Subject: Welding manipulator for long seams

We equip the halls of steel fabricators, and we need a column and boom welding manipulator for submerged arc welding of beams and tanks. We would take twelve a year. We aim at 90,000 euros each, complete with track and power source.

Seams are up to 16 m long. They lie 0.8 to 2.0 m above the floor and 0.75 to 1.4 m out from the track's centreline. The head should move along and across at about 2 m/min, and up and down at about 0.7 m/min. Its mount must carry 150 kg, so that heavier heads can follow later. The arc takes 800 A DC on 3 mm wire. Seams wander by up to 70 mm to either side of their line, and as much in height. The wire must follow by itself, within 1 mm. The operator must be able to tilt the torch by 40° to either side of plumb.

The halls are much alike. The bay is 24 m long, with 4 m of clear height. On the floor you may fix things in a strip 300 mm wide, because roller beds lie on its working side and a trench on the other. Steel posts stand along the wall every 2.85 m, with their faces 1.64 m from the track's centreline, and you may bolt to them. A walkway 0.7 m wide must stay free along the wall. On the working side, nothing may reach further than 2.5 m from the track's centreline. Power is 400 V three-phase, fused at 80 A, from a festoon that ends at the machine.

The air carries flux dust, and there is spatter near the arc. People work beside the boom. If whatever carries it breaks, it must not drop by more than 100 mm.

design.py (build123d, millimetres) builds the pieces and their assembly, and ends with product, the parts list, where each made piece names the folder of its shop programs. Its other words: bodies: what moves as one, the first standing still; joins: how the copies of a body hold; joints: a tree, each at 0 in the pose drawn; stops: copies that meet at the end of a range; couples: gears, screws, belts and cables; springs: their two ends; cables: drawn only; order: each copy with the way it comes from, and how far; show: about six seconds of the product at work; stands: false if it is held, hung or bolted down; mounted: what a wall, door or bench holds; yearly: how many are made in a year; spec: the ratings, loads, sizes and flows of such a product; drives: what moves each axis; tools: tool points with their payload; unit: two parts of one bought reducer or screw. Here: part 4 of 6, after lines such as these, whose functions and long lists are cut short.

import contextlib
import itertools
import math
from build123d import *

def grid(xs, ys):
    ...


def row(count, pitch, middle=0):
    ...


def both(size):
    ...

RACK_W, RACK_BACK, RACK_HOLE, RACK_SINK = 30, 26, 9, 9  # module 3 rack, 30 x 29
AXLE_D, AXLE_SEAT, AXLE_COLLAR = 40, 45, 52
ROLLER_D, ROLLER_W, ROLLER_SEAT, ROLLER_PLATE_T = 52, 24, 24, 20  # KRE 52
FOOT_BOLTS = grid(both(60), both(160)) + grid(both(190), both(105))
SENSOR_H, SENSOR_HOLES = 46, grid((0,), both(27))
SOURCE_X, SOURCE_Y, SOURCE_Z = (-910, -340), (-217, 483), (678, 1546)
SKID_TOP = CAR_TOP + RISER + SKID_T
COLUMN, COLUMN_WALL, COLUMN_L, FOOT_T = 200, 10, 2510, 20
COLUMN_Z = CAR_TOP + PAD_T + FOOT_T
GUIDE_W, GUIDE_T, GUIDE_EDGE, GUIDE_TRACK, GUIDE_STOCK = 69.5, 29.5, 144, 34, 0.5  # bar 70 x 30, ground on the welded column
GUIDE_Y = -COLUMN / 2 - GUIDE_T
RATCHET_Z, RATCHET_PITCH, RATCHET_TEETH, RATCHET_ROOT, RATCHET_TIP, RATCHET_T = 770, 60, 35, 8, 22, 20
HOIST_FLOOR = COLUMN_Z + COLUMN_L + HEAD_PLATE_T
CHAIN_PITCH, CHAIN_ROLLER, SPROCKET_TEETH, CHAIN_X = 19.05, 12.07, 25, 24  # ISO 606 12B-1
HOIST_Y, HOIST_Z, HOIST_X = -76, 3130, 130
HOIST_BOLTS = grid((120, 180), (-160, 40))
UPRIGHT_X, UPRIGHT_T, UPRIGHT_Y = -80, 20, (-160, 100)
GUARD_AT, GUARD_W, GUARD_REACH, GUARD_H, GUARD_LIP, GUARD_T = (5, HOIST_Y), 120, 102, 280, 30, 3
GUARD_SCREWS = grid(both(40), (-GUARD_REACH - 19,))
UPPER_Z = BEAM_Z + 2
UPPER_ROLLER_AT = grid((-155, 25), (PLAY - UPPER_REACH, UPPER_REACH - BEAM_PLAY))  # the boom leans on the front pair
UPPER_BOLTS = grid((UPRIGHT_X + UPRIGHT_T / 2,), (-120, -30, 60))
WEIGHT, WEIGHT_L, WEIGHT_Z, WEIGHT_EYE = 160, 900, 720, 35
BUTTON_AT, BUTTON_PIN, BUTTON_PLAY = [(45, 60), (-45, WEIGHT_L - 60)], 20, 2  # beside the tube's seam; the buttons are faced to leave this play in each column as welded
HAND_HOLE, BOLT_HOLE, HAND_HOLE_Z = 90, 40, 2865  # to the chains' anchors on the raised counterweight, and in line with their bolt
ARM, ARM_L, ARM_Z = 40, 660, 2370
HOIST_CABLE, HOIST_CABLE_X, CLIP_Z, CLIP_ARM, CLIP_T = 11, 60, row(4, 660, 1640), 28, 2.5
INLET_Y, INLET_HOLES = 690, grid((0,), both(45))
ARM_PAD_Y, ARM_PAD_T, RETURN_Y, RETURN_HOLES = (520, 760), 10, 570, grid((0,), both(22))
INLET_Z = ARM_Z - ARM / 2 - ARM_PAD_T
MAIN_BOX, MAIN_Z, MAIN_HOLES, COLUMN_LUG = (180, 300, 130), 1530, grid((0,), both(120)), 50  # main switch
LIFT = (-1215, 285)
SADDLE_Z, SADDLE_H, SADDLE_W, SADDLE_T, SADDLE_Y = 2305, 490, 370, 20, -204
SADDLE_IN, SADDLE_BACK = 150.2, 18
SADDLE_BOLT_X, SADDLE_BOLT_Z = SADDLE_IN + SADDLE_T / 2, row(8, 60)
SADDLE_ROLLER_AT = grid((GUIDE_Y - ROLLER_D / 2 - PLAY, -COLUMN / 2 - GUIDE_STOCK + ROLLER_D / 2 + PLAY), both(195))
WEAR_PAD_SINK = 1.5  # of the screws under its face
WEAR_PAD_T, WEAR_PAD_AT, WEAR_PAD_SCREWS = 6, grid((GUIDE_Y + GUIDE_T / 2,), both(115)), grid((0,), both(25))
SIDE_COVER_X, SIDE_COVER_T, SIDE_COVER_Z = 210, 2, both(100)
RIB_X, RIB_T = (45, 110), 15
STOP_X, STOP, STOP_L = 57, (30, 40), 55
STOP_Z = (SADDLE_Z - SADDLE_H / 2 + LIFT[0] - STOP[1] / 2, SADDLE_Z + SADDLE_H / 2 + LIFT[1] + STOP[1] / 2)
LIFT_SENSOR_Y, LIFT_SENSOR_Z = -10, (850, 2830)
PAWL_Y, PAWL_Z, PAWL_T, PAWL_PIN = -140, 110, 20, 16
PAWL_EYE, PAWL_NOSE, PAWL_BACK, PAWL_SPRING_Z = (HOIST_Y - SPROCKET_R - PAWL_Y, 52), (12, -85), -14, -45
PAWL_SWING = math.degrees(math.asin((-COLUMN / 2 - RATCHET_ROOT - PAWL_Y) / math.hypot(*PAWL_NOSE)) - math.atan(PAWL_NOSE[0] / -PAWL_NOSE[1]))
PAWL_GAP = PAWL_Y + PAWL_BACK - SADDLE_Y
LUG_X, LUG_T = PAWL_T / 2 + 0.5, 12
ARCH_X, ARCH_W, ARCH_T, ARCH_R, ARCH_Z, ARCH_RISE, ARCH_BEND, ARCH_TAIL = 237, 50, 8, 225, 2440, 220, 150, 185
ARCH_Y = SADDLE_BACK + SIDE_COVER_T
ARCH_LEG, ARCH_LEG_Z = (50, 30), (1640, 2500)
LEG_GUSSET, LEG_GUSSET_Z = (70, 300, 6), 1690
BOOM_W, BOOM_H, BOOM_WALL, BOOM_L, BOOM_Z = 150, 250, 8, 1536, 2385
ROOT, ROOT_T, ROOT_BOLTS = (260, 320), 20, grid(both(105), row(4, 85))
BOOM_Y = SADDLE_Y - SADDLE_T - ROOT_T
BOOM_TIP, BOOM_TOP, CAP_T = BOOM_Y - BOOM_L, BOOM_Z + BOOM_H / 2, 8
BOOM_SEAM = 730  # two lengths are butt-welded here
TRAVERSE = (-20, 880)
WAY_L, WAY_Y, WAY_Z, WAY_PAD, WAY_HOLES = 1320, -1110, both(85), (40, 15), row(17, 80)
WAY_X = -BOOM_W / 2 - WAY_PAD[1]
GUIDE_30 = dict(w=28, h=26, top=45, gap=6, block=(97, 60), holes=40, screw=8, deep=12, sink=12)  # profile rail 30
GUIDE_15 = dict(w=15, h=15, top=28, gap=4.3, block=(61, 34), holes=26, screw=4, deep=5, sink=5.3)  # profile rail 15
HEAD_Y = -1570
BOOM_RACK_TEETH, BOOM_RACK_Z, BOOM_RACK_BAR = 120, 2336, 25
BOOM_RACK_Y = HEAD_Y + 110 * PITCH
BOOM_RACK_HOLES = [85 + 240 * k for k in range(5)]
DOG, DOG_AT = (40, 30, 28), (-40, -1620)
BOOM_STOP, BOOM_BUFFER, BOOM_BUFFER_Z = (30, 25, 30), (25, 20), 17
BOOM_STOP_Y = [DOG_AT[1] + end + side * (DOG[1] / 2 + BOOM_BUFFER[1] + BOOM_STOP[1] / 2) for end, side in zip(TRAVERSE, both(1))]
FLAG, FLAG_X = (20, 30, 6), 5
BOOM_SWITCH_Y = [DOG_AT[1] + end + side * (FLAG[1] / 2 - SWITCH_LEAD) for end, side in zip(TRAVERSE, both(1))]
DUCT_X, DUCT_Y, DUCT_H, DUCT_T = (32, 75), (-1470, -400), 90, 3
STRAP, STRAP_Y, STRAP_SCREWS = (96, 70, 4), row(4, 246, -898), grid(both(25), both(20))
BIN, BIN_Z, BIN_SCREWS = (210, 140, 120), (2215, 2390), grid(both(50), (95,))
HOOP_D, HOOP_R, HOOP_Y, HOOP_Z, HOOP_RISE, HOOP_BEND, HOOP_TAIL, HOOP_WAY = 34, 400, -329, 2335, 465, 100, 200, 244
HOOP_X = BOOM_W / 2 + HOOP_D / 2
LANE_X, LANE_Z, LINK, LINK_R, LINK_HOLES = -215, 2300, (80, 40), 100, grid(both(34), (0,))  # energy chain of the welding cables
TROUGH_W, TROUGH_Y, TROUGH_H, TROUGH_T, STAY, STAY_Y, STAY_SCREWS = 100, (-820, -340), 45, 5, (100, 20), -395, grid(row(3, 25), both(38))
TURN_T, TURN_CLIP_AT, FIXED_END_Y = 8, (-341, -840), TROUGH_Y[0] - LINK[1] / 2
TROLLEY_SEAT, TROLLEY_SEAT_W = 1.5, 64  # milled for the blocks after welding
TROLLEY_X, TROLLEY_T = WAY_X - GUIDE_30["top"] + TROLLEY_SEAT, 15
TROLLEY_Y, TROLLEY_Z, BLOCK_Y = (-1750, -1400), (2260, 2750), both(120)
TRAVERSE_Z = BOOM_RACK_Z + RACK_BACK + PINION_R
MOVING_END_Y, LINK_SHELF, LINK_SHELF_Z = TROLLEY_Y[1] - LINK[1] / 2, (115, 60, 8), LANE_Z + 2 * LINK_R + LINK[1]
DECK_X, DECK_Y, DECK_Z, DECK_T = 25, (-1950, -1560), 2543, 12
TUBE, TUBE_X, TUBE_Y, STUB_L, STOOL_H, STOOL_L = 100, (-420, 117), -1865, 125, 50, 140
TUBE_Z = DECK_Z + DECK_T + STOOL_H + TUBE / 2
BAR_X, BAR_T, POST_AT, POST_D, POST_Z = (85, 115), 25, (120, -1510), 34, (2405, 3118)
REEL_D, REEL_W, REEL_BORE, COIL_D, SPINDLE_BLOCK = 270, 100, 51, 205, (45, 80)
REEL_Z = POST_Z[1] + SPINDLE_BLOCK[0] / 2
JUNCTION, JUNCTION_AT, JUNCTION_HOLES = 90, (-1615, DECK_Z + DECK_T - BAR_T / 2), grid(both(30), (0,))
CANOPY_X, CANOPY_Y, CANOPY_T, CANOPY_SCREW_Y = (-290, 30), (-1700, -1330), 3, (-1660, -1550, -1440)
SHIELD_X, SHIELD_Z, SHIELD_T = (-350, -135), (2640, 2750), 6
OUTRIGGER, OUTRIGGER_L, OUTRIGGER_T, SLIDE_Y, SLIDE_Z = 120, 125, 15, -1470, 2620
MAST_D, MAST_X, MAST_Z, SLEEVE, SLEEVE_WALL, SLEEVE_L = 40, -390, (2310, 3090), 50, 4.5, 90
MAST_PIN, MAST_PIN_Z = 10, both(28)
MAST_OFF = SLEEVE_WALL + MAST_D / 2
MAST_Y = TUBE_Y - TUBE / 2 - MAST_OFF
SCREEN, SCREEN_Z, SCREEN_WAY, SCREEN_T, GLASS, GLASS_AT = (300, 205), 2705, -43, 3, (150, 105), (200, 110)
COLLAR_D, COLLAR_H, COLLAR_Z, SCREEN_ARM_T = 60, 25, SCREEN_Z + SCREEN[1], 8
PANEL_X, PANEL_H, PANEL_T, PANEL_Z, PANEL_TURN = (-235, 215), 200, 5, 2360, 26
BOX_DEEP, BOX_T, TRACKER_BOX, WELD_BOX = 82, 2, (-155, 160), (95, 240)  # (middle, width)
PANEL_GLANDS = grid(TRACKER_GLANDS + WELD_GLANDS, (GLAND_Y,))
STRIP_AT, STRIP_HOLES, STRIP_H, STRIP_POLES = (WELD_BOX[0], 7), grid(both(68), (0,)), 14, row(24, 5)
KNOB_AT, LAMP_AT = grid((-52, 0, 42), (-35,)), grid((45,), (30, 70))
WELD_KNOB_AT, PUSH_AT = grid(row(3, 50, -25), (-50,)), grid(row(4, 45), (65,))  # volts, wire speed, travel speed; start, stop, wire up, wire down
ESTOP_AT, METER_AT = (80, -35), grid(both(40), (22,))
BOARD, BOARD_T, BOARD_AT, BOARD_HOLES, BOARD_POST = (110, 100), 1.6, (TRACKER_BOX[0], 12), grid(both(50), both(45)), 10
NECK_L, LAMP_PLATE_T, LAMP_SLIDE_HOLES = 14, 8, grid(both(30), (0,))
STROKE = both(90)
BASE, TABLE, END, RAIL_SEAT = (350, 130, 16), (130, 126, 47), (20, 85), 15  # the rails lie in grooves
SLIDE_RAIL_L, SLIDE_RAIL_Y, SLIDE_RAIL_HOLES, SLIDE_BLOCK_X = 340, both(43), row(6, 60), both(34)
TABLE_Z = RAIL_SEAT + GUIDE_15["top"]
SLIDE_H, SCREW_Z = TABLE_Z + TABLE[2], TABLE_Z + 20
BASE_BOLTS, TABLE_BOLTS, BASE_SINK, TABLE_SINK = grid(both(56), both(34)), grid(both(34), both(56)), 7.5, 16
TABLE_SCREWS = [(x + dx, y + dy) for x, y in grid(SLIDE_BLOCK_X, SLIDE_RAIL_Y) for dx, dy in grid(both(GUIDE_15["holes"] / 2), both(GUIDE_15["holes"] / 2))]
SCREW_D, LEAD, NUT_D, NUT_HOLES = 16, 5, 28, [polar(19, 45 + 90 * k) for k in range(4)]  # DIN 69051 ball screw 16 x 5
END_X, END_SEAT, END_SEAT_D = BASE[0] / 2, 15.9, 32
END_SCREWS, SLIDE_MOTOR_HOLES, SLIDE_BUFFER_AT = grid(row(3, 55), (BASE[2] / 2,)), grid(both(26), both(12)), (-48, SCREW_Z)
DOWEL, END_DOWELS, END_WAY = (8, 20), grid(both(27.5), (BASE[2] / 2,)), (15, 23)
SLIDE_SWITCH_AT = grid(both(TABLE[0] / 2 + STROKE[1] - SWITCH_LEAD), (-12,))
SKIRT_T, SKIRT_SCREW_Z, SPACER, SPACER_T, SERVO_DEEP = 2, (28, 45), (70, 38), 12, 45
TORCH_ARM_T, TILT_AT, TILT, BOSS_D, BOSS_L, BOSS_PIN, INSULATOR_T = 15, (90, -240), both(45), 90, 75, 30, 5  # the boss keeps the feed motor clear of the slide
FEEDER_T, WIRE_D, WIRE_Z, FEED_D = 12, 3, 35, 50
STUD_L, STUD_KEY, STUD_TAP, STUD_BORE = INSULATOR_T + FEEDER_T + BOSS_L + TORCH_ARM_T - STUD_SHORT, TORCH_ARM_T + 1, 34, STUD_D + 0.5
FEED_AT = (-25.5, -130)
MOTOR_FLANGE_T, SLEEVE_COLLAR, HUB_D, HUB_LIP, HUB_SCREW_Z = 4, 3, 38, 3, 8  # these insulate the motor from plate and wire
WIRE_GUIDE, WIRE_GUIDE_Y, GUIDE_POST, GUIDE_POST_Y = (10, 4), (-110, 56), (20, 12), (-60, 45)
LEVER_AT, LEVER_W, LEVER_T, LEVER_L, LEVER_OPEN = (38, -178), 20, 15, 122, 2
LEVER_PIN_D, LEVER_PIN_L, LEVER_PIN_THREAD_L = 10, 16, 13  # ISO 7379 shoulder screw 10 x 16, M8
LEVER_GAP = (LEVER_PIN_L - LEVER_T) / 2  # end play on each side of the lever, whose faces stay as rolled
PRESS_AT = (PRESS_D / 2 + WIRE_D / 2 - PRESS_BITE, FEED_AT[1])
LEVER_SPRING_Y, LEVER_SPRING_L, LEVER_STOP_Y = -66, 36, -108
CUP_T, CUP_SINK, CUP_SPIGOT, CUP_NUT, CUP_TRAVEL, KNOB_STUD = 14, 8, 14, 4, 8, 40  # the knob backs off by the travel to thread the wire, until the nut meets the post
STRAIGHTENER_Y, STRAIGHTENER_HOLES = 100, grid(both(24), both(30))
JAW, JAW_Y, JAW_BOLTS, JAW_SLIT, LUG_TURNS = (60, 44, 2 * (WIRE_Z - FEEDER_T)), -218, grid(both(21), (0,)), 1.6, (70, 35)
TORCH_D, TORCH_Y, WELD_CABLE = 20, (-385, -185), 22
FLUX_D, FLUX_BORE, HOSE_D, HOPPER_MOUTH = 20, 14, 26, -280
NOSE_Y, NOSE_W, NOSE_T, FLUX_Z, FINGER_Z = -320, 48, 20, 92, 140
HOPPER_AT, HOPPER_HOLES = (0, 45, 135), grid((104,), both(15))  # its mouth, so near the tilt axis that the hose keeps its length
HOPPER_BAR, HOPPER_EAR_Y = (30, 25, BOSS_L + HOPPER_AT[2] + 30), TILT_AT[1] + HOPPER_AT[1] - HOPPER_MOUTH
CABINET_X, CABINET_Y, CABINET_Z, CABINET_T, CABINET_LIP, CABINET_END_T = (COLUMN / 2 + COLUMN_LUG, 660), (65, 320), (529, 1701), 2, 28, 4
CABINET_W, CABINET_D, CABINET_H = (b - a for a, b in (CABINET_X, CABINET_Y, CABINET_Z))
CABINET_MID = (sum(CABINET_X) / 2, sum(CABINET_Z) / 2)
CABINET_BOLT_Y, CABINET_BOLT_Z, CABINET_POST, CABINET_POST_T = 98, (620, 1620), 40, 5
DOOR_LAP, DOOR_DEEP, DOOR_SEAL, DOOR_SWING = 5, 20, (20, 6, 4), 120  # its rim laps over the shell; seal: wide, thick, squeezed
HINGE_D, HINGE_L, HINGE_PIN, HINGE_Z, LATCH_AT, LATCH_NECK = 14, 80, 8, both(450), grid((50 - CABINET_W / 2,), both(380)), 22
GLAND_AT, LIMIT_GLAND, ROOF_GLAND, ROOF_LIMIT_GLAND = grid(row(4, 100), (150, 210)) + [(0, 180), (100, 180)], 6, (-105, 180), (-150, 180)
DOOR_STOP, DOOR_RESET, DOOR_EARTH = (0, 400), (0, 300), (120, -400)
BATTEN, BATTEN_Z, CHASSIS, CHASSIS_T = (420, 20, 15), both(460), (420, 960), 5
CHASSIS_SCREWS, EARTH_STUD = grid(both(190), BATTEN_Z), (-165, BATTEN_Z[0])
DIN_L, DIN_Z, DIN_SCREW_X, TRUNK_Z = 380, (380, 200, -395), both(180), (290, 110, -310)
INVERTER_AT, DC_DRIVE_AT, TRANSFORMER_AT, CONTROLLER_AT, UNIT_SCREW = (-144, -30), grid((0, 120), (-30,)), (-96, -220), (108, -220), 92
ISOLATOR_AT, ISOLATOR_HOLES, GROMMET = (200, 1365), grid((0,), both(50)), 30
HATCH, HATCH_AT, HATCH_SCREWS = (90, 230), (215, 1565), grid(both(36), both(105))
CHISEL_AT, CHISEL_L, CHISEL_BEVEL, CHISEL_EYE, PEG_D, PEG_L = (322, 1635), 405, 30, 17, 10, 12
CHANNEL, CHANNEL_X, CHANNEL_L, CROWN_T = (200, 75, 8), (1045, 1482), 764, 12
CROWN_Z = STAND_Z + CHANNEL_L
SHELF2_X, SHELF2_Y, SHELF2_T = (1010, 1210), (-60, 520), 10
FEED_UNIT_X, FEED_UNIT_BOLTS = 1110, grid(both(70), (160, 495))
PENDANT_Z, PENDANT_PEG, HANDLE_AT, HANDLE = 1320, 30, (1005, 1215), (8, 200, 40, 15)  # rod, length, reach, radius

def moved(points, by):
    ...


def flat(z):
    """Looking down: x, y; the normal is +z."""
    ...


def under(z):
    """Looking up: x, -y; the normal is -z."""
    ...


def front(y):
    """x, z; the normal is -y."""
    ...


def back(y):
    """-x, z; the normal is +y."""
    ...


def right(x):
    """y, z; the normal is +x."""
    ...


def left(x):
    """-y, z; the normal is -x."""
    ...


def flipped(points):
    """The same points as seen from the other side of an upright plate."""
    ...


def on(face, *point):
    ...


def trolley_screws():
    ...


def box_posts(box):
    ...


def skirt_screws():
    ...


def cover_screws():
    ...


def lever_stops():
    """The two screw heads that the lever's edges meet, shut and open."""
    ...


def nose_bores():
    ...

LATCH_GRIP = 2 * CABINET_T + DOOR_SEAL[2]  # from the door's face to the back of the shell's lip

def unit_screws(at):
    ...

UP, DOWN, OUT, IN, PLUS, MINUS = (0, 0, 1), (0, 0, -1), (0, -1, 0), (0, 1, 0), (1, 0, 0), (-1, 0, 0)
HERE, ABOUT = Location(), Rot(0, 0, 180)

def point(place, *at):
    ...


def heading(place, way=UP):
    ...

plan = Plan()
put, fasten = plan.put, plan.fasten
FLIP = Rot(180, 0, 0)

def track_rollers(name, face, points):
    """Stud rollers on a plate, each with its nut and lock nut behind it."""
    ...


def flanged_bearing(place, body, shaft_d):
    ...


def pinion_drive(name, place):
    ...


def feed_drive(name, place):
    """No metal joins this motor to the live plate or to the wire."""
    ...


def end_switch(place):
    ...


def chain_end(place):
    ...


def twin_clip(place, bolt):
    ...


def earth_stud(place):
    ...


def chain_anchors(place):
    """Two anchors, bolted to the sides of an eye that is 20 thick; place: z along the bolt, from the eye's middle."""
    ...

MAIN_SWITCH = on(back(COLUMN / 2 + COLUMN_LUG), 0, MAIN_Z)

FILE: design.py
def build_column():
    plan.body = "carriage"
    c, head_z = COLUMN / 2, COLUMN_Z + COLUMN_L
    with plan.group("column", UP, 100):
        column = put("Column", Pos(0, 0, COLUMN_Z))
        for hand in (Pos(0, 0, head_z) * Rot(0, 180, 0), Pos(0, 0, COLUMN_Z)):
            put("Guide bar", hand * Pos(GUIDE_EDGE - GUIDE_W / 2, GUIDE_Y + GUIDE_T / 2), OUT, weld=column)
        put("Safety rack", on(left(RATCHET_T / 2), c, RATCHET_Z), OUT, weld=column)
        put("Column foot", Pos(0, 0, COLUMN_Z - FOOT_T), DOWN, weld=column)
        head = put("Column head", Pos(0, 0, head_z), weld=column)
        put("Head gusset", on(back(64), c, head_z), MINUS, weld=[column, head])
        put("Hoist upright", on(right(UPRIGHT_X), 0, HOIST_FLOOR), UP, weld=head)
        for z in CABINET_BOLT_Z:
            put("Cabinet lug", on(right(c), CABINET_BOLT_Y, z), weld=column)
        for x, z in MAIN_HOLES:
            put("Cabinet lug", on(back(c), x, MAIN_Z + z), weld=column)
        arm = put("Tow arm", on(back(c), 0, ARM_Z), weld=column)
        put("Arm pad", Pos(0, 0, INLET_Z), DOWN, weld=arm)
        for z in STOP_Z:
            put("Lift stop", on(front(-c), STOP_X, z), weld=column)
        plan.body = "counterweight"
        with plan.group("counterweight", DOWN, 1400):
            weight = put("Counterweight", Pos(0, 0, WEIGHT_Z))
            put("Weight eye", on(right(-PAWL_T / 2), 0, WEIGHT_Z + WEIGHT_L), UP, weld=weight)
            for face, (u, z) in itertools.product((front(-WEIGHT / 2), back(WEIGHT / 2), left(-WEIGHT / 2), right(WEIGHT / 2)), BUTTON_AT):
                put("Guide button", on(face, u, WEIGHT_Z + z), travel=20, press=weight)
            chain_anchors(on(right(0), 0, WEIGHT_Z + WEIGHT_L + WEIGHT_EYE))
        plan.body = "carriage"
        plan.joint("counterweight", "slide", Pos(0, 0, WEIGHT_Z + WEIGHT_L / 2), range=[-LIFT[1], -LIFT[0]])
        axis = Pos(0, HOIST_Y, HOIST_Z)
        with plan.group("hoist", PLUS, 350):
            motor = Pos(HOIST_X, HOIST_Y + 310, HOIST_FLOOR + 146) * back(0).location
            plan.unit(HERE, UP, 50, ("Hoist gearbox", None, Pos(0, 0, HOIST_FLOOR)), ("Hoist motor", None, motor), ("Hoist shaft", "sprockets", axis))
            plan.body = "sprockets"
            put("Key", axis * Pos(0, 0, AXLE_D / 2 - 5), travel=10)
            for side in (1, -1):
                place = axis * Plane((side * CHAIN_X, 0, 0), x_dir=UP, z_dir=(side, 0, 0)).location
                put("Sprocket", place, MINUS, 200)
                fasten("Set screw M8x16", place * on(back(AXLE_D / 2 + 16), 0, 18), [(0, 0)], 25)
        plan.body = "carriage"
        plan.joint("sprockets", "hinge", axis, PLUS)
        fasten("Bolt M12x40", under(head_z), [(x, -y) for x, y in HOIST_BOLTS])
        flanged_bearing(on(left(UPRIGHT_X), -HOIST_Y, HOIST_Z), "sprockets", AXLE_D)
        for turn in (HERE, ABOUT):
            guard = Pos(*GUARD_AT, HOIST_FLOOR) * turn
            put("Chain guard", guard, heading(turn, OUT), 110)
            fasten("Bolt M6x12", guard * Pos(0, 0, GUARD_T), GUARD_SCREWS)
        with plan.group("upper guide", UP, 60):
            put("Upper plate", Pos(0, 0, UPPER_Z))
            track_rollers("upper roller", Pos(0, 0, UPPER_Z + ROLLER_PLATE_T), UPPER_ROLLER_AT)
        fasten("Bolt M12x40", flat(UPPER_Z + ROLLER_PLATE_T), UPPER_BOLTS)
        put("Hole plug", on(back(c), 0, HAND_HOLE_Z), travel=16, press=column)
        put("Bolt hole plug", on(right(c), 0, HAND_HOLE_Z), travel=16, press=column)
        put("Main switch", MAIN_SWITCH)
        fasten("Cap screw M8x25", MAIN_SWITCH * Pos(0, 0, 5), MAIN_HOLES, 160)
        for z in LIFT_SENSOR_Z:
            put("Limit switch", on(left(-c), -LIFT_SENSOR_Y, z))
            fasten("Cap screw M5x16", on(left(-c - 8), -LIFT_SENSOR_Y, z), SENSOR_HOLES, 60)
        for z in CLIP_Z:
            clip = on(back(c), CLIP_ARM - HOIST_CABLE_X, z) * ABOUT
            put("Small cable clip", clip, travel=20)
            fasten("Bolt M6x12", clip * Pos(0, 0, CLIP_T), [(0, 0)])
        for piece, y, points in (("Supply box", INLET_Y, INLET_HOLES), ("Return block", RETURN_Y, RETURN_HOLES)):
            put(piece, on(under(INLET_Z), 0, -y))
            fasten("Cap screw M6x12", on(under(INLET_Z - 5), 0, -y), points, 100)
    for side in both(1):
        fasten("Bolt M20x40", flat(COLUMN_Z), [(x, y) for x, y in FOOT_BOLTS if side * y > 0], then=[(0, 400 * side, 0)])


SADDLE = Pos(0, 0, SADDLE_Z)
PAWL = SADDLE * on(right(0), PAWL_Y, PAWL_Z)

def build_saddle():
    plan.body = "saddle"
    hands = (SADDLE, SADDLE * Rot(0, 180, 0))
    for k, hand in enumerate(hands, 1):
        with plan.group(f"saddle side {k}", heading(hand, PLUS), 80):
            put("Saddle side", hand * right(SADDLE_IN).location)
            inside = hand * left(SADDLE_IN).location
            track_rollers("saddle roller", inside, flipped(SADDLE_ROLLER_AT))
            for at in flipped(WEAR_PAD_AT):
                put("Wear pad", inside * Pos(*at))
                fasten("Countersunk screw M5x16", inside * Pos(*at, WEAR_PAD_T - WEAR_PAD_SINK), WEAR_PAD_SCREWS)
    with plan.group("saddle front", OUT, 120):
        saddle = put("Saddle plate", SADDLE * front(SADDLE_Y).location)
        for z in (-SADDLE_H / 2, SADDLE_H / 2 - RIB_T):
            put("Stop rib", SADDLE * Pos(RIB_X[0], SADDLE_Y, z), IN, weld=saddle)
        put("Pawl stop", SADDLE * on(back(SADDLE_Y), 0, PAWL_Z + PAWL_NOSE[1] + 14), weld=saddle)
        for x in (LUG_X, -LUG_X - LUG_T):
            put("Pawl lug", PAWL * Pos(0, 0, x), IN, weld=saddle)
        seat = SADDLE * on(back(SADDLE_Y), 0, PAWL_Z + PAWL_SPRING_Z)
        fasten("Cap screw M8x12", seat, [(0, 0)])  # its head seats the spring
        put("Pawl spring", seat)
        plan.body = "pawl"
        with plan.group("pawl", IN, 60):
            put("Pawl", PAWL * Pos(0, 0, -PAWL_T / 2))
            fasten("Cap screw M8x12", seat * Pos(0, 0, PAWL_GAP) * FLIP, [(0, 0)])
            chain_anchors(PAWL * Pos(*PAWL_EYE))
        plan.body = "saddle"
        put("Pawl pin", PAWL * Pos(0, 0, LUG_X + LUG_T), travel=70)
        fasten("Stop nut M12", PAWL * Pos(0, 0, -LUG_X - LUG_T) * FLIP, [(0, 0)], 20)
        plan.joint("pawl", "hinge", PAWL, range=[0, PAWL_SWING], holds_by="load")
    fasten("Bolt M12x40", SADDLE * front(SADDLE_Y - SADDLE_T).location, grid(both(SADDLE_BOLT_X), SADDLE_BOLT_Z))
    for hand in hands:
        put("Side cover", hand, heading(hand, PLUS), 80)
    with plan.group("cable arch", PLUS, 150):
        leg = put("Arch leg", Pos(ARCH_X, ARCH_Y + ARCH_T + ARCH_LEG[1] / 2, ARCH_LEG_Z[0]))
        put("Arch bracket", SADDLE * front(ARCH_Y + ARCH_T).location, weld=leg)
        put("Leg gusset", on(front(ARCH_Y + ARCH_T + 2 * LEG_GUSSET[2]), ARCH_X - ARCH_LEG[0] / 2, LEG_GUSSET_Z), MINUS, weld=leg)
        put("Cable arch", Pos(ARCH_X, ARCH_Y + ARCH_T / 2, ARCH_Z) * Rot(0, 0, -90), OUT, weld=leg)
        for z, turn in zip(ARCH_LEG_Z, (FLIP, HERE)):
            put("Leg plug", Pos(ARCH_X, ARCH_Y + ARCH_T + ARCH_LEG[1] / 2, z) * turn, travel=15, press=leg)
    fasten("Bolt M10x30", SADDLE * back(ARCH_Y + ARCH_T).location, grid((-SADDLE_BOLT_X,), SIDE_COVER_Z))
    for z in SIDE_COVER_Z:
        twin_clip(SADDLE * on(back(ARCH_Y), SADDLE_BOLT_X, z), "Bolt M10x20")
    plan.joint("lift", "slide", Pos(0, GUIDE_Y + GUIDE_T / 2, SADDLE_Z), on="carriage", moves="saddle", range=list(LIFT))


HOOP = Pos(HOOP_X, HOOP_Y, HOOP_Z) * Rot(0, 0, HOOP_WAY)
HOOP_END = HOOP * Pos(HOOP_R, 0, HOOP_RISE) * Rot(0, HOOP_BEND, 0) * Pos(-HOOP_R, 0, HOOP_TAIL)


def build_boom():
    plan.body = "saddle"
    with plan.group("boom", OUT, 100):
        boom = put("Boom", on(front(BOOM_Y), 0, BOOM_Z))
        put("Root flange", on(front(BOOM_Y + ROOT_T), 0, BOOM_Z), IN, weld=boom)
        outer = put("Outer boom", on(front(BOOM_Y - BOOM_SEAM), 0, BOOM_Z), weld=boom)
        put("Boom cap", on(front(BOOM_TIP), 0, BOOM_Z), weld=outer)
        for z in WAY_Z:
            put("Way pad", on(left(-BOOM_W / 2), -WAY_Y, BOOM_Z + z), weld=[boom, outer])
        stops = [Pos(DOG_AT[0], y, BOOM_TOP) * turn for y, turn in zip(BOOM_STOP_Y, (ABOUT, HERE))]
        for stop, length in zip(stops, (outer, boom)):
            put("Boom stop", stop, weld=length)
        put("Cable duct", Pos(DUCT_X[1], sum(DUCT_Y) / 2, BOOM_TOP), weld=[boom, outer])
        put("Trough stay", Pos(LANE_X, STAY_Y, LANE_Z - TROUGH_T - STAY[1]), MINUS, weld=boom)
        hoop = put("Hoop", HOOP, PLUS, weld=boom)
        for stop in stops:
            put("Boom buffer", stop * on(front(-BOOM_STOP[1] / 2), 0, BOOM_BUFFER_Z), travel=22)
        for y in BOOM_SWITCH_Y:
            end_switch(Pos(FLAG_X, y, BOOM_TOP) * Rot(0, 0, 90))
        for end in (HOOP * FLIP, HOOP_END):
            put("Hoop bush", end, travel=16, press=hoop)
        for z in WAY_Z:
            place = on(left(WAY_X), -WAY_Y, BOOM_Z + z)
            put("Boom rail", place)
            fasten("Cap screw M8x25", place * Pos(0, 0, GUIDE_30["h"] - GUIDE_30["sink"]), grid(WAY_HOLES, (0,)), 40)
        rack = on(left(-BOOM_W / 2), -BOOM_RACK_Y, BOOM_RACK_Z)
        put("Rack bar", rack * Pos(0, RACK_HOLE))
        put("Boom rack", rack * Pos(0, 0, BOOM_RACK_BAR))
        fasten("Cap screw M8x55", rack * Pos(0, RACK_HOLE, BOOM_RACK_BAR + RACK_W - RACK_SINK), grid(BOOM_RACK_HOLES, (0,)), 70)
        with plan.group("trough", UP, 60):
            trough = put("Trough", Pos(LANE_X, sum(TROUGH_Y) / 2, LANE_Z - TROUGH_T))
            put("Turn plate", Pos(LANE_X, TROUGH_Y[0], LANE_Z - TURN_T), OUT, weld=trough)
        fasten("Countersunk screw M5x16", Pos(LANE_X, STAY_Y, LANE_Z), STAY_SCREWS)
        chain_end(Pos(LANE_X, FIXED_END_Y, LANE_Z))
        twin_clip(Pos(*TURN_CLIP_AT, LANE_Z) * ABOUT, "Bolt M10x16")
        for y in STRAP_Y:
            place = on(right(DUCT_X[1]), y, BOOM_TOP + DUCT_H / 2)
            put("Duct strap", place)
            fasten("Button screw M5x12", place * Pos(0, 0, STRAP[2]), STRAP_SCREWS)
            fasten("Nut M5", place * Pos(0, 0, -DUCT_T) * FLIP, STRAP_SCREWS, 8)
    fasten("Bolt M16x40", on(front(BOOM_Y), 0, BOOM_Z), ROOT_BOLTS)


def servo_slide(name, place, carried):
    """Builds a slide on the body in hand; its table starts the body carried."""
    fixed, screw = plan.body, f"{name} screw"
    with plan.group(f"{name} base", heading(place), 60):
        base = put("Slide base", place)
        for turn, at in itertools.product((HERE, ABOUT), END_DOWELS):
            put("Dowel pin", place * turn * on(right(END_X - DOWEL[1] / 2), *at), travel=12, press=base)
        for at in SLIDE_SWITCH_AT:
            end_switch(place * Pos(*at, BASE[2]))
    fasten("Cap screw M6x20", place * Pos(0, 0, BASE[2] - BASE_SINK), BASE_BOLTS, 30)
    for y in SLIDE_RAIL_Y:
        put("Slide rail", place * Pos(0, y, RAIL_SEAT))
    fasten("Cap screw M4x20", place * Pos(0, 0, RAIL_SEAT + GUIDE_15["h"] - GUIDE_15["sink"]), grid(SLIDE_RAIL_HOLES, SLIDE_RAIL_Y), 28)
    plan.body = carried
    for x, y in grid(SLIDE_BLOCK_X, SLIDE_RAIL_Y):
        put("Slide block", place * Pos(x, y, RAIL_SEAT), heading(place, PLUS if x > 0 else MINUS), 170)
    axis = place * on(right(0), 0, SCREW_Z)
    with plan.group(f"{name} table", heading(place), 60):
        put("Slide table", place * Pos(0, 0, TABLE_Z))
        shaft, _ = plan.unit(axis, heading(axis), 280, ("Ball screw", screw), ("Ball nut", None, Pos(0, 0, TABLE[0] / 2)))
        fasten("Cap screw M5x20", axis * Pos(0, 0, TABLE[0] / 2 + 10), NUT_HOLES)
    fasten("Cap screw M4x35", place * Pos(0, 0, SLIDE_H - TABLE_SINK), TABLE_SCREWS, 53)
    plan.body = fixed
    for k, turn in enumerate((HERE, ABOUT), 1):
        end = place * turn * right(END_X).location
        with plan.group(f"{name} end {k}", heading(end), 75):
            put("Slide end", end)
            put("Slide buffer", end * Pos(*SLIDE_BUFFER_AT) * FLIP, travel=15)
        fasten("Cap screw M6x35", end * Pos(0, 0, END[0]), END_SCREWS)
    seat = END_X + END[0] - END_SEAT
    inner, _ = plan.unit(axis * FLIP * Pos(0, 0, seat + 5.5), heading(axis, DOWN), 20, ("Floating bearing inner", screw), ("Floating bearing outer", None))
    plan.join(inner, "press", shaft)
    cap = place * left(-END_X - END[0]).location * Pos(0, SCREW_Z)
    put("Bearing cap", cap, travel=10)
    fasten("Button screw M5x10", cap * Pos(0, 0, SKIRT_T), SLIDE_MOTOR_HOLES)
    plan.unit(axis * Pos(0, 0, seat), heading(axis), 72, ("Fixed bearing inner", screw), ("Fixed bearing outer", None))
    put("Lock nut", axis * Pos(0, 0, seat + END_SEAT), travel=56, body=screw)
    put("Motor spacer", axis * Pos(0, 0, END_X + END[0]), travel=56)
    drive = axis * Pos(0, 0, END_X + END[0] + SPACER_T)
    plan.unit(drive, heading(axis), 42, ("Servo gearmotor case", None), ("Servo gearmotor shaft", screw))
    fasten("Cap screw M5x70", drive * Pos(0, 0, SERVO_DEEP), SLIDE_MOTOR_HOLES)
    for turn in (HERE, ABOUT):
        side = place * turn * front(-BASE[1] / 2).location
        put("Slide skirt", side, travel=20)
        fasten("Button screw M4x10", side * Pos(0, 0, SKIRT_T), skirt_screws())
    put("Slide cover", place * Pos(0, 0, END[1]), travel=20)
    fasten("Button screw M4x10", place * Pos(0, 0, END[1] + SKIRT_T), cover_screws())
    plan.joint(name, "slide", axis, moves=carried, range=list(STROKE))
    plan.joint(screw, "hinge", axis * Pos(0, 0, seat))
    plan.body = carried


CROSS = on(left(TROLLEY_X - TROLLEY_T - OUTRIGGER_L - OUTRIGGER_T), -SLIDE_Y, SLIDE_Z)
HEIGHT = CROSS * Pos(0, 0, SLIDE_H) * Rot(0, 0, 90)
TORCH_ARM = CROSS * Pos(0, 0, 2 * SLIDE_H)
FEEDER = TORCH_ARM * Pos(*TILT_AT, TORCH_ARM_T + BOSS_L)
FEED_MOTOR = FEEDER * Pos(*FEED_AT, -MOTOR_FLANGE_T)
HOPPER = Pos(*point(FEEDER, *HOPPER_AT)) * Pos(0, 0, -HOPPER_MOUTH) * Rot(0, 0, 90)
NOSE = FEEDER * on(front(NOSE_Y + NOSE_T), 0, WIRE_Z)
LEVER = FEEDER * Pos(*LEVER_AT, FEEDER_T + LEVER_GAP)
LEVER_SPRING = FEEDER * on(right(LEVER_AT[0] + LEVER_W / 2), LEVER_SPRING_Y, FEEDER_T + LEVER_GAP + LEVER_T / 2)
LUGS = [FEEDER * Pos(x, JAW_Y, FEEDER_T + JAW[2]) * Rot(0, 0, turn) for (x, y), turn in zip(JAW_BOLTS, LUG_TURNS)]
FLUX_INLET = NOSE * Pos(0, FLUX_Z - WIRE_Z, -45)
MAST_HOLD = Pos(MAST_X, MAST_Y, TUBE_Z)
PANEL_TURNED = Pos(MAST_X, MAST_Y, PANEL_Z) * Rot(0, 0, PANEL_TURN)
PANEL = PANEL_TURNED * front(-MAST_OFF).location
TRAVERSE_DRIVE = on(right(TROLLEY_X - TROLLEY_T), HEAD_Y, TRAVERSE_Z)
LINK_SEAT = Pos(LANE_X, MOVING_END_Y, LINK_SHELF_Z)
LAMP_SLIDE = on(left(TUBE_X[0] - LAMP_PLATE_T), -TUBE_Y, TUBE_Z)
REEL = on(front(POST_AT[1] - SPINDLE_BLOCK[1] / 2), POST_AT[0], REEL_Z)


def build_welding_head():
    with plan.group("torch arm", MINUS, 40):
        arm = put("Torch arm", TORCH_ARM)
        put("Hopper bar", TORCH_ARM * Pos(TILT_AT[0] - HOPPER_HOLES[0][0], HOPPER_EAR_Y, TORCH_ARM_T), weld=arm)
    fasten("Cap screw M6x30", TORCH_ARM * Pos(0, 0, TORCH_ARM_T), BASE_BOLTS)
    put("Tilt boss", FEEDER * Pos(0, 0, -BOSS_L))
    plan.body = "torch"
    face = FEEDER * Pos(0, 0, FEEDER_T)
    with plan.group("feeder", MINUS, 120):
        feeder = put("Feeder plate", FEEDER)
        put("Spring post", face * Pos(LEVER_AT[0] + LEVER_W / 2 + LEVER_SPRING_L + CUP_T + CUP_NUT + CUP_TRAVEL, LEVER_SPRING_Y), weld=feeder)
        for y in GUIDE_POST_Y:
            put("Guide post", face * Pos(0, y), weld=feeder)
        feed_drive("wire feed", FEED_MOTOR)
        fasten("Cap screw M6x10", face, lever_stops())
        cup = LEVER_SPRING * Pos(0, 0, LEVER_SPRING_L)
        put("Star knob", cup * Pos(0, 0, CUP_T - CUP_SINK), travel=KNOB_STUD)
        put("Thin nut M8", cup * Pos(0, 0, CUP_T), heading(cup, DOWN), 15)
        put("Spring cup", cup, heading(cup, DOWN), 10)
        put("Lever spring", LEVER_SPRING, heading(cup, DOWN), CUP_SPIGOT + 2)
        plan.body = "pressure lever"
        with plan.group("pressure lever", MINUS, 40):
            put("Pressure lever", LEVER)
            fasten("Cap screw M4x6", LEVER_SPRING, [(0, 0)])  # its head seats the spring
            put("Roll bush", FEEDER * Pos(*PRESS_AT, FEEDER_T + LEVER_GAP + LEVER_T))
            roll = FEEDER * Pos(*PRESS_AT, WIRE_Z - 4.5)
            plan.unit(roll, MINUS, 15, ("Pressure roll inner", None), ("Pressure roll outer", "pressure roll"))
            fasten("Cap screw M8x25", roll * Pos(0, 0, 9), [(0, 0)])
            plan.joint("pressure roll", "hinge", roll)
        plan.body = "torch"
        put("Lever pin", face * Pos(*LEVER_AT, LEVER_PIN_L), travel=LEVER_PIN_L + LEVER_PIN_THREAD_L)
        plan.joint("pressure lever", "hinge", LEVER, DOWN, range=[0, LEVER_OPEN])
        jaw = put("Contact jaw", face * Pos(0, JAW_Y))
        tube = FEEDER * on(back(TORCH_Y[0]), 0, WIRE_Z)
        put("Contact tube", tube, DOWN, 70, clamp=jaw)
        for lug in LUGS:
            put("Cable lug", lug)
            fasten("Bolt M8x60", lug * Pos(0, 0, 4), [(0, 0)])
        put("Nozzle", tube, DOWN, 20)
        put("Nose clamp", NOSE, DOWN, 120)
        pipe = put("Flux pipe", FLUX_INLET * Rot(0, 0, -90), DOWN, 80)
        put("Seam sensor", NOSE * Pos(0, FINGER_Z - WIRE_Z, NOSE_T) * FLIP * Rot(0, 0, 90), DOWN, 110)
        for y, d in nose_bores():
            fasten("Set screw M6x12", NOSE * right(d / 2 + 12).location, [(y, NOSE_T / 2)])
    plan.body = "head"
    put("Insulating washer", face)
    put("Clamp stud", face * Pos(0, 0, INSULATOR_T), travel=STUD_L + 12)
    behind = TORCH_ARM * Pos(*TILT_AT) * FLIP
    put("Spring washer M12", behind, travel=10)
    fasten("Bolt M12x30", behind * Pos(0, 0, 3), [(0, 0)])
    plan.joint("tilt", "hinge", FEEDER, moves="torch", range=list(TILT), holds_by=["Tilt boss-1", "Feeder plate-1"])
    plan.body = "torch"
    put("Wire guide", FEEDER * on(back(WIRE_GUIDE_Y[0]), 0, WIRE_Z), travel=WIRE_GUIDE_Y[1] - WIRE_GUIDE_Y[0])
    fasten("Set screw M6x10", FEEDER * Pos(0, 0, WIRE_Z + WIRE_GUIDE[0] / 2 + 10), grid((0,), GUIDE_POST_Y))
    put("Straightener", face * Pos(0, STRAIGHTENER_Y))
    fasten("Cap screw M6x20", face * Pos(0, STRAIGHTENER_Y, 12), STRAIGHTENER_HOLES)
    plan.body = "head"
    hopper = put("Flux hopper", HOPPER, MINUS, 80)
    fasten("Bolt M8x20", HOPPER * Pos(0, 0, 6), HOPPER_HOLES)
    put("Hose clip", HOPPER * Pos(0, 0, HOPPER_MOUTH), DOWN, 25, clamp=hopper)
    put("Hose clip", FLUX_INLET, UP, 25, "torch", clamp=pipe)


def pin_to_mast(place):
    """Two shoulder screws through a sleeve and the mast; their nuts seat on the shoulders, so neither tube is crushed."""
    fasten("Mast pin", place * right(SLEEVE / 2).location, grid((0,), MAST_PIN_Z), SLEEVE + 13)
    fasten("Stop nut M8", place * left(-SLEEVE / 2).location, grid((0,), MAST_PIN_Z), 13)


CONTROLS = {"Tracker box": (TRACKER_BOX, [("Potentiometer", KNOB_AT), ("Pilot lamp", LAMP_AT)]),
            "Weld box": (WELD_BOX, [("Potentiometer", WELD_KNOB_AT), ("Push button", PUSH_AT), ("Emergency stop", [ESTOP_AT]), ("Panel meter", METER_AT)])}


def build_controls():
    with plan.group("control panel", DOWN, 150):
        panel = put("Control panel", PANEL)
        put("Mast sleeve", PANEL_TURNED, heading(PANEL, DOWN), weld=panel)
        fasten("Cable gland", PANEL * FLIP, [(x, -y) for x, y in PANEL_GLANDS], 10)
        inside = PANEL * Pos(0, 0, PANEL_T)
        fasten("Board post", inside * Pos(*BOARD_AT), BOARD_HOLES, 10)
        put("Tracker board", inside * Pos(*BOARD_AT, BOARD_POST))
        fasten("Cap screw M3x6", inside * Pos(*BOARD_AT, BOARD_POST + BOARD_T), BOARD_HOLES)
        put("Terminal strip", inside * Pos(*STRIP_AT))
        fasten("Cap screw M3x6", inside * Pos(*STRIP_AT, 3), STRIP_HOLES, 20)
        for piece, (box, devices) in CONTROLS.items():
            place = inside * Pos(box[0], 0)
            put(f"{piece} seal", place, travel=20, glue=panel)
            fasten("Box post", place, box_posts(box), 10)
            with plan.group(piece.lower(), heading(PANEL), 90):
                put(piece, place)
                for device, points in devices:
                    for at in points:
                        panel_device(device, place * Pos(*at, BOX_DEEP))
            fasten("Button screw M5x8", place * Pos(0, 0, BOX_DEEP), box_posts(box))
    pin_to_mast(PANEL_TURNED)


def panel_device(piece, place):
    """The head goes in from the front, and is drawn tight from behind."""
    head = put(piece, place, travel=50)
    put(f"{piece} fixing", place * Pos(0, 0, -BOX_T) * FLIP, travel=50, clamp=[head] if piece == "Panel meter" else [])


def build_head_carriage():
    plan.body = "trolley"
    ways = on(left(WAY_X), -HEAD_Y, BOOM_Z)
    for at in grid(BLOCK_Y[::-1], WAY_Z):
        put("Boom block", ways * Pos(-at[0], at[1]), OUT, 400)
    plate_at = on(left(TROLLEY_X), -HEAD_Y, BOOM_Z)
    with plan.group("trolley", MINUS, TROLLEY_SEAT + 0.5, (0, 0, 400)):
        trolley = put("Trolley plate", plate_at)
        deck = put("Trolley deck", Pos(TROLLEY_X, DECK_Y[0], DECK_Z), PLUS, weld=trolley)
        put("Stop dog", Pos(*DOG_AT, DECK_Z - DOG[2]), DOWN, weld=deck)
        put("Switch flag", Pos(FLAG_X, DOG_AT[1], DECK_Z - FLAG[2]), DOWN, weld=deck)
        put("Link shelf", LINK_SEAT, MINUS, weld=trolley)
        stool_z = DECK_Z + DECK_T + STOOL_H / 2
        tube = put("Cross tube", on(right(TUBE_X[0]), TUBE_Y, stool_z), UP, weld=deck)
        stub, bridge = [put("Tube stub", on(right(x), TUBE_Y, TUBE_Z), UP, weld=tube) for x in (TUBE_X[0], TUBE_X[1] - STUB_L)]
        stool = put("Narrow stool", on(right(BAR_X[0]), TUBE_Y, stool_z), DOWN, weld=bridge)
        bar = put("Post bar", Pos(*POST_AT, DECK_Z + DECK_T - BAR_T), DOWN, weld=stool)
        post = put("Reel post", Pos(*POST_AT, POST_Z[0]), travel=170, weld=bar)
        put("Spindle block", REEL * Pos(0, 0, -SPINDLE_BLOCK[1]), UP, weld=post)
        put("Lamp plate", LAMP_SLIDE * Pos(0, 0, -LAMP_PLATE_T), weld=stub)
        put("Mast sleeve", MAST_HOLD * ABOUT, OUT, weld=stub)
        put("Spatter shield", on(front(TROLLEY_Y[0]), SHIELD_X[1], SHIELD_Z[0]), UP, weld=trolley)
        outrigger = put("Outrigger", CROSS * Pos(0, 0, -OUTRIGGER_L - OUTRIGGER_T), weld=trolley)
        put("Outrigger face", CROSS * Pos(0, 0, -OUTRIGGER_T), weld=outrigger)
        put("Post plug", Pos(*POST_AT, POST_Z[0]) * FLIP, travel=16, press=post)
    fasten("Cap screw M8x25", plate_at * Pos(0, 0, TROLLEY_T), trolley_screws())
    plan.joint("traverse", "slide", ways, MINUS, on="saddle", moves="trolley", range=list(TRAVERSE))


def fit_head_carriage():
    chain_end(LINK_SEAT * FLIP)
    pinion_drive("traverse pinion", TRAVERSE_DRIVE)
    servo_slide("cross slide", CROSS, "cross table")
    servo_slide("height slide", HEIGHT, "head")
    build_welding_head()
    plan.body = "trolley"
    put("Canopy", Pos(TROLLEY_X - TROLLEY_T / 2, HEAD_Y, TROLLEY_Z[1]))
    fasten("Bolt M6x16", flat(TROLLEY_Z[1] + CANOPY_T), grid((TROLLEY_X - TROLLEY_T / 2,), CANOPY_SCREW_Y))
    junction = on(right(BAR_X[1]), *JUNCTION_AT)
    put("Junction box", junction * Rot(0, 0, 45))
    fasten("Cap screw M5x16", junction * Pos(0, 0, 5), JUNCTION_HOLES, 55)
    mast = put("Mast", Pos(MAST_X, MAST_Y, MAST_Z[0]), travel=420)
    pin_to_mast(MAST_HOLD)
    put("Lamp slide", LAMP_SLIDE)
    fasten("Cap screw M6x20", LAMP_SLIDE * Pos(0, 0, 12), LAMP_SLIDE_HOLES)
    build_controls()
    turn = Pos(MAST_X, MAST_Y, 0) * Rot(0, 0, SCREEN_WAY)
    with plan.group("eye screen", UP, 420):
        collar = put("Screen collar", turn * Pos(0, 0, COLLAR_Z))
        face = turn * on(back(-SCREEN_T / 2), 0, SCREEN_Z) * Rot(0, 180, 0) * Pos(COLLAR_D / 2, 0, -SCREEN_T)
        arm = put("Screen arm", turn * Pos(COLLAR_D / 2, 0, COLLAR_Z), heading(turn, PLUS), weld=collar)
        screen = put("Eye screen", face, DOWN, weld=arm)
        put("Filter glass", face * Pos(*GLASS_AT, -3), heading(face, DOWN), glue=screen)
    fasten("Set screw M6x10", turn * left(-MAST_D / 2 - 10).location, [(0, COLLAR_Z + COLLAR_H / 2)])
    for z, turn in zip(MAST_Z, (FLIP, HERE)):
        put("Mast plug", Pos(MAST_X, MAST_Y, z) * turn, travel=16, press=mast)
    plan.unit(REEL, OUT, 30, ("Hub spindle", None), ("Reel hub", "reel"))
    plan.joint("reel", "hinge", REEL * Pos(0, 0, 60), holds_by=["Hub spindle-1", "Reel hub-1"])
    plan.unit(REEL * Pos(0, 0, 25), OUT, 120, ("Wire basket", "reel"), ("Wire coil", "reel"))
    put("Hub nut", REEL * Pos(0, 0, 25 + REEL_W), travel=15, body="reel")
    plan.body = "saddle"
    for z in BIN_Z:
        put("Bin", Pos(0, BOOM_TIP - CAP_T, z), OUT, 20)
        fasten("Bolt M6x12", on(front(BOOM_TIP - CAP_T - 3), 0, z), BIN_SCREWS)


CABINET = Pos(CABINET_MID[0], CABINET_Y[0], CABINET_MID[1])
CHASSIS_FACE = CABINET * back(CABINET_T + BATTEN[2] + CHASSIS_T).location
DOOR = CABINET * back(CABINET_D + DOOR_SEAL[2] + CABINET_T).location  # its outer face
DOOR_LUG = DOOR * Pos(*DOOR_EARTH, -CABINET_T) * FLIP
HINGES = [DOOR * Pos(CABINET_W / 2 + DOOR_LAP + HINGE_D / 2, z, -DOOR_DEEP - 8) * Rot(-90, 0, 180) for z in HINGE_Z]
RELAYS = ("up", "down", "left", "right", "in", "out", "weld")
SWITCHGEAR = [[("Circuit breaker", -144), ("Circuit breaker", -72), ("Motor protector", 0), ("Safety relay", 48), ("Main contactor", 96), ("Main contactor", 144)],
              [("Power supply", -144), *[("Relay", x) for x in row(len(RELAYS), 24, -24)], ("Lift contactor", 96), ("Lift contactor", 144)],
              [("Terminal row", -48), ("Socket breaker", 144)]]


def hang_up(piece, place, peg):
    """Its eye goes over the peg's head, and drops."""
    drop = (CHISEL_EYE - PEG_D + 0.04) / 2
    name = plan.copy(piece, place * Pos(0, -drop))
    plan.step([name], UP, drop, [30 * v for v in heading(place)])
    plan.join(name, "rests", peg)


def hang_door():
    """It is dropped on its pins while it stands square to the cabinet."""
    plan.body = "door"
    latches = {f"latch {k}": DOOR * Pos(*at) for k, at in enumerate(LATCH_AT, 1)}
    with plan.group("door", UP, HINGE_L / 2, turn={"at": point(HINGES[0]), "axis": list(UP), "angle": 90}):
        door = put("Cabinet door", DOOR * Pos(0, 0, -DOOR_DEEP))
        for place in HINGES:
            put("Door hinge", place, MINUS, weld=door)
        put("Door seal", DOOR * Pos(0, 0, -CABINET_T) * FLIP, travel=30, glue=door)
        for piece, at in (("Emergency stop", DOOR_STOP), ("Push button", DOOR_RESET)):
            panel_device(piece, DOOR * Pos(*at))
        fasten("Bolt M6x12", DOOR, [DOOR_EARTH])
        put("Earth lug", DOOR_LUG, travel=12)
        put("Spring washer M6", DOOR_LUG * Pos(0, 0, 1.5), travel=12)
        fasten("Nut M6", DOOR_LUG * Pos(0, 0, 3.1), [(0, 0)], 10)
        for name, place in latches.items():
            parts = plan.unit(place, IN, 20, ("Latch housing", None), ("Latch spindle", name))
            fasten("Latch nut", place * Pos(0, 0, -CABINET_T) * FLIP, [(0, 0)], 14)
            plan.joint(name, "hinge", place, range=[0, 90], holds_by=parts)
    # The tongues are screwed on while the door stands open
    for name, place in latches.items():
        put("Latch tongue", place * Pos(0, 0, -LATCH_GRIP - 4), OUT, 10, name)
        put("Bolt M6x10", place * Pos(0, 0, -LATCH_GRIP - 4) * FLIP, travel=12, body=name)
    plan.body = "carriage"
    plan.joint("door", "hinge", HINGES[0], range=[0, DOOR_SWING], after=dict.fromkeys(latches, 90), holds_by="hand", lifts_off=True)

def build_cabinet():
    plan.body = "carriage"
    high = CABINET_H / 2
    with plan.group("cabinet", IN, 300):
        shell = put("Cabinet shell", CABINET)
        for z in BATTEN_Z:
            put("Batten", CABINET * on(back(CABINET_T), 0, z), travel=300, weld=shell)
        roof = put("Cabinet roof", CABINET * Pos(0, 0, high), weld=shell)
        floor = put("Gland plate", CABINET * Pos(0, 0, -high - CABINET_END_T), DOWN, weld=shell)
        for z, end in zip(both(high - CABINET_LIP / 2), (floor, roof)):
            put("Door sill", CABINET * on(front(CABINET_D), 0, z), IN, weld=[shell, end])
        for place in HINGES:
            put("Fixed hinge", place, MINUS, weld=shell)
        for k, (x, y) in enumerate(GLAND_AT):
            fasten("Insert gland" if k == LIMIT_GLAND else "Cable gland", CABINET * under(-high - CABINET_END_T).location, [(x, -y)], 10)
        for gland, at in (("Wide gland", ROOF_GLAND), ("Insert gland", ROOF_LIMIT_GLAND)):
            fasten(gland, CABINET * flat(high + CABINET_END_T).location, [at], 10)
        hatch = on(right(CABINET_X[1]), *HATCH_AT)
        put("Hatch cover", hatch)
        fasten("Button screw M5x12", hatch * Pos(0, 0, CABINET_T), HATCH_SCREWS)
        fasten("Nut M5", hatch * Pos(0, 0, -CABINET_T) * FLIP, HATCH_SCREWS, 12)
        put("Grommet", on(right(CABINET_X[1]), *ISOLATOR_AT), travel=10, snap=shell)
        peg = put("Peg", on(front(CABINET_Y[0] - PEG_L), *CHISEL_AT))
        fasten("Nut M8", back(CABINET_Y[0] + CABINET_T), flipped([CHISEL_AT]), 12)
        put("Isolator", on(right(CABINET_X[1]), *ISOLATOR_AT))
        fasten("Button screw M5x12", left(CABINET_X[1] - CABINET_T), flipped(moved(ISOLATOR_HOLES, ISOLATOR_AT)), 100, [(0, 300, 0)])
    fasten("Bolt M8x16", right(CABINET_X[0] + CABINET_T), grid((CABINET_BOLT_Y,), CABINET_BOLT_Z))
    post_bolts = grid((CABINET_Y[0] + CABINET_POST / 2,), CABINET_BOLT_Z)
    fasten("Bolt M8x16", right(CABINET_X[1] + CABINET_POST_T), post_bolts)
    fasten("Nut M8", left(CABINET_X[1] - CABINET_T), flipped(post_bolts), 16)
    with plan.group("chassis", IN, 300):
        put("Chassis", CHASSIS_FACE * Pos(0, 0, -CHASSIS_T))
        for z, devices in zip(DIN_Z, SWITCHGEAR):
            rail = put("DIN rail", CHASSIS_FACE * Pos(0, z))
            fasten("Button screw M5x8", CHASSIS_FACE * Pos(0, z, 1), grid(DIN_SCREW_X, (0,)))
            for piece, x in devices:
                put(piece, CHASSIS_FACE * Pos(x, z), snap=rail)
        for z in TRUNK_Z:
            put("Trunking", CHASSIS_FACE * Pos(0, z))
            fasten("Button screw M5x8", CHASSIS_FACE * Pos(0, z, 2), grid(DIN_SCREW_X, (0,)), 70)
        for piece, at in (("Inverter", INVERTER_AT), *[("DC drive", at) for at in DC_DRIVE_AT]):
            put(piece, CHASSIS_FACE * Pos(*at))
            fasten("Button screw M5x10", CHASSIS_FACE * Pos(0, 0, 4), unit_screws(at))
        for piece, at in (("Transformer", TRANSFORMER_AT), ("Controller", CONTROLLER_AT)):
            put(piece, CHASSIS_FACE * Pos(*at))
            fasten("Button screw M5x10", CHASSIS_FACE * Pos(*at, 4), grid(both(UNIT_SCREW), (0,)))
    fasten("Bolt M6x16", CHASSIS_FACE, CHASSIS_SCREWS)
    earth_stud(CHASSIS_FACE * Pos(*EARTH_STUD))
    hang_door()
    hang_up("Slag chisel", on(front(CABINET_Y[0]), *CHISEL_AT), peg)


SOURCE = Pos(sum(SOURCE_X) / 2, SOURCE_Y[0], SKID_TOP)
FEED_SHELF_Z = CROWN_Z + CROWN_T + STOOL_H
FEED_UNIT = Pos(FEED_UNIT_X, 0, FEED_SHELF_Z + SHELF2_T)
PENDANT = on(left(CHANNEL_X[0] - CHANNEL[2]), 0, PENDANT_Z)
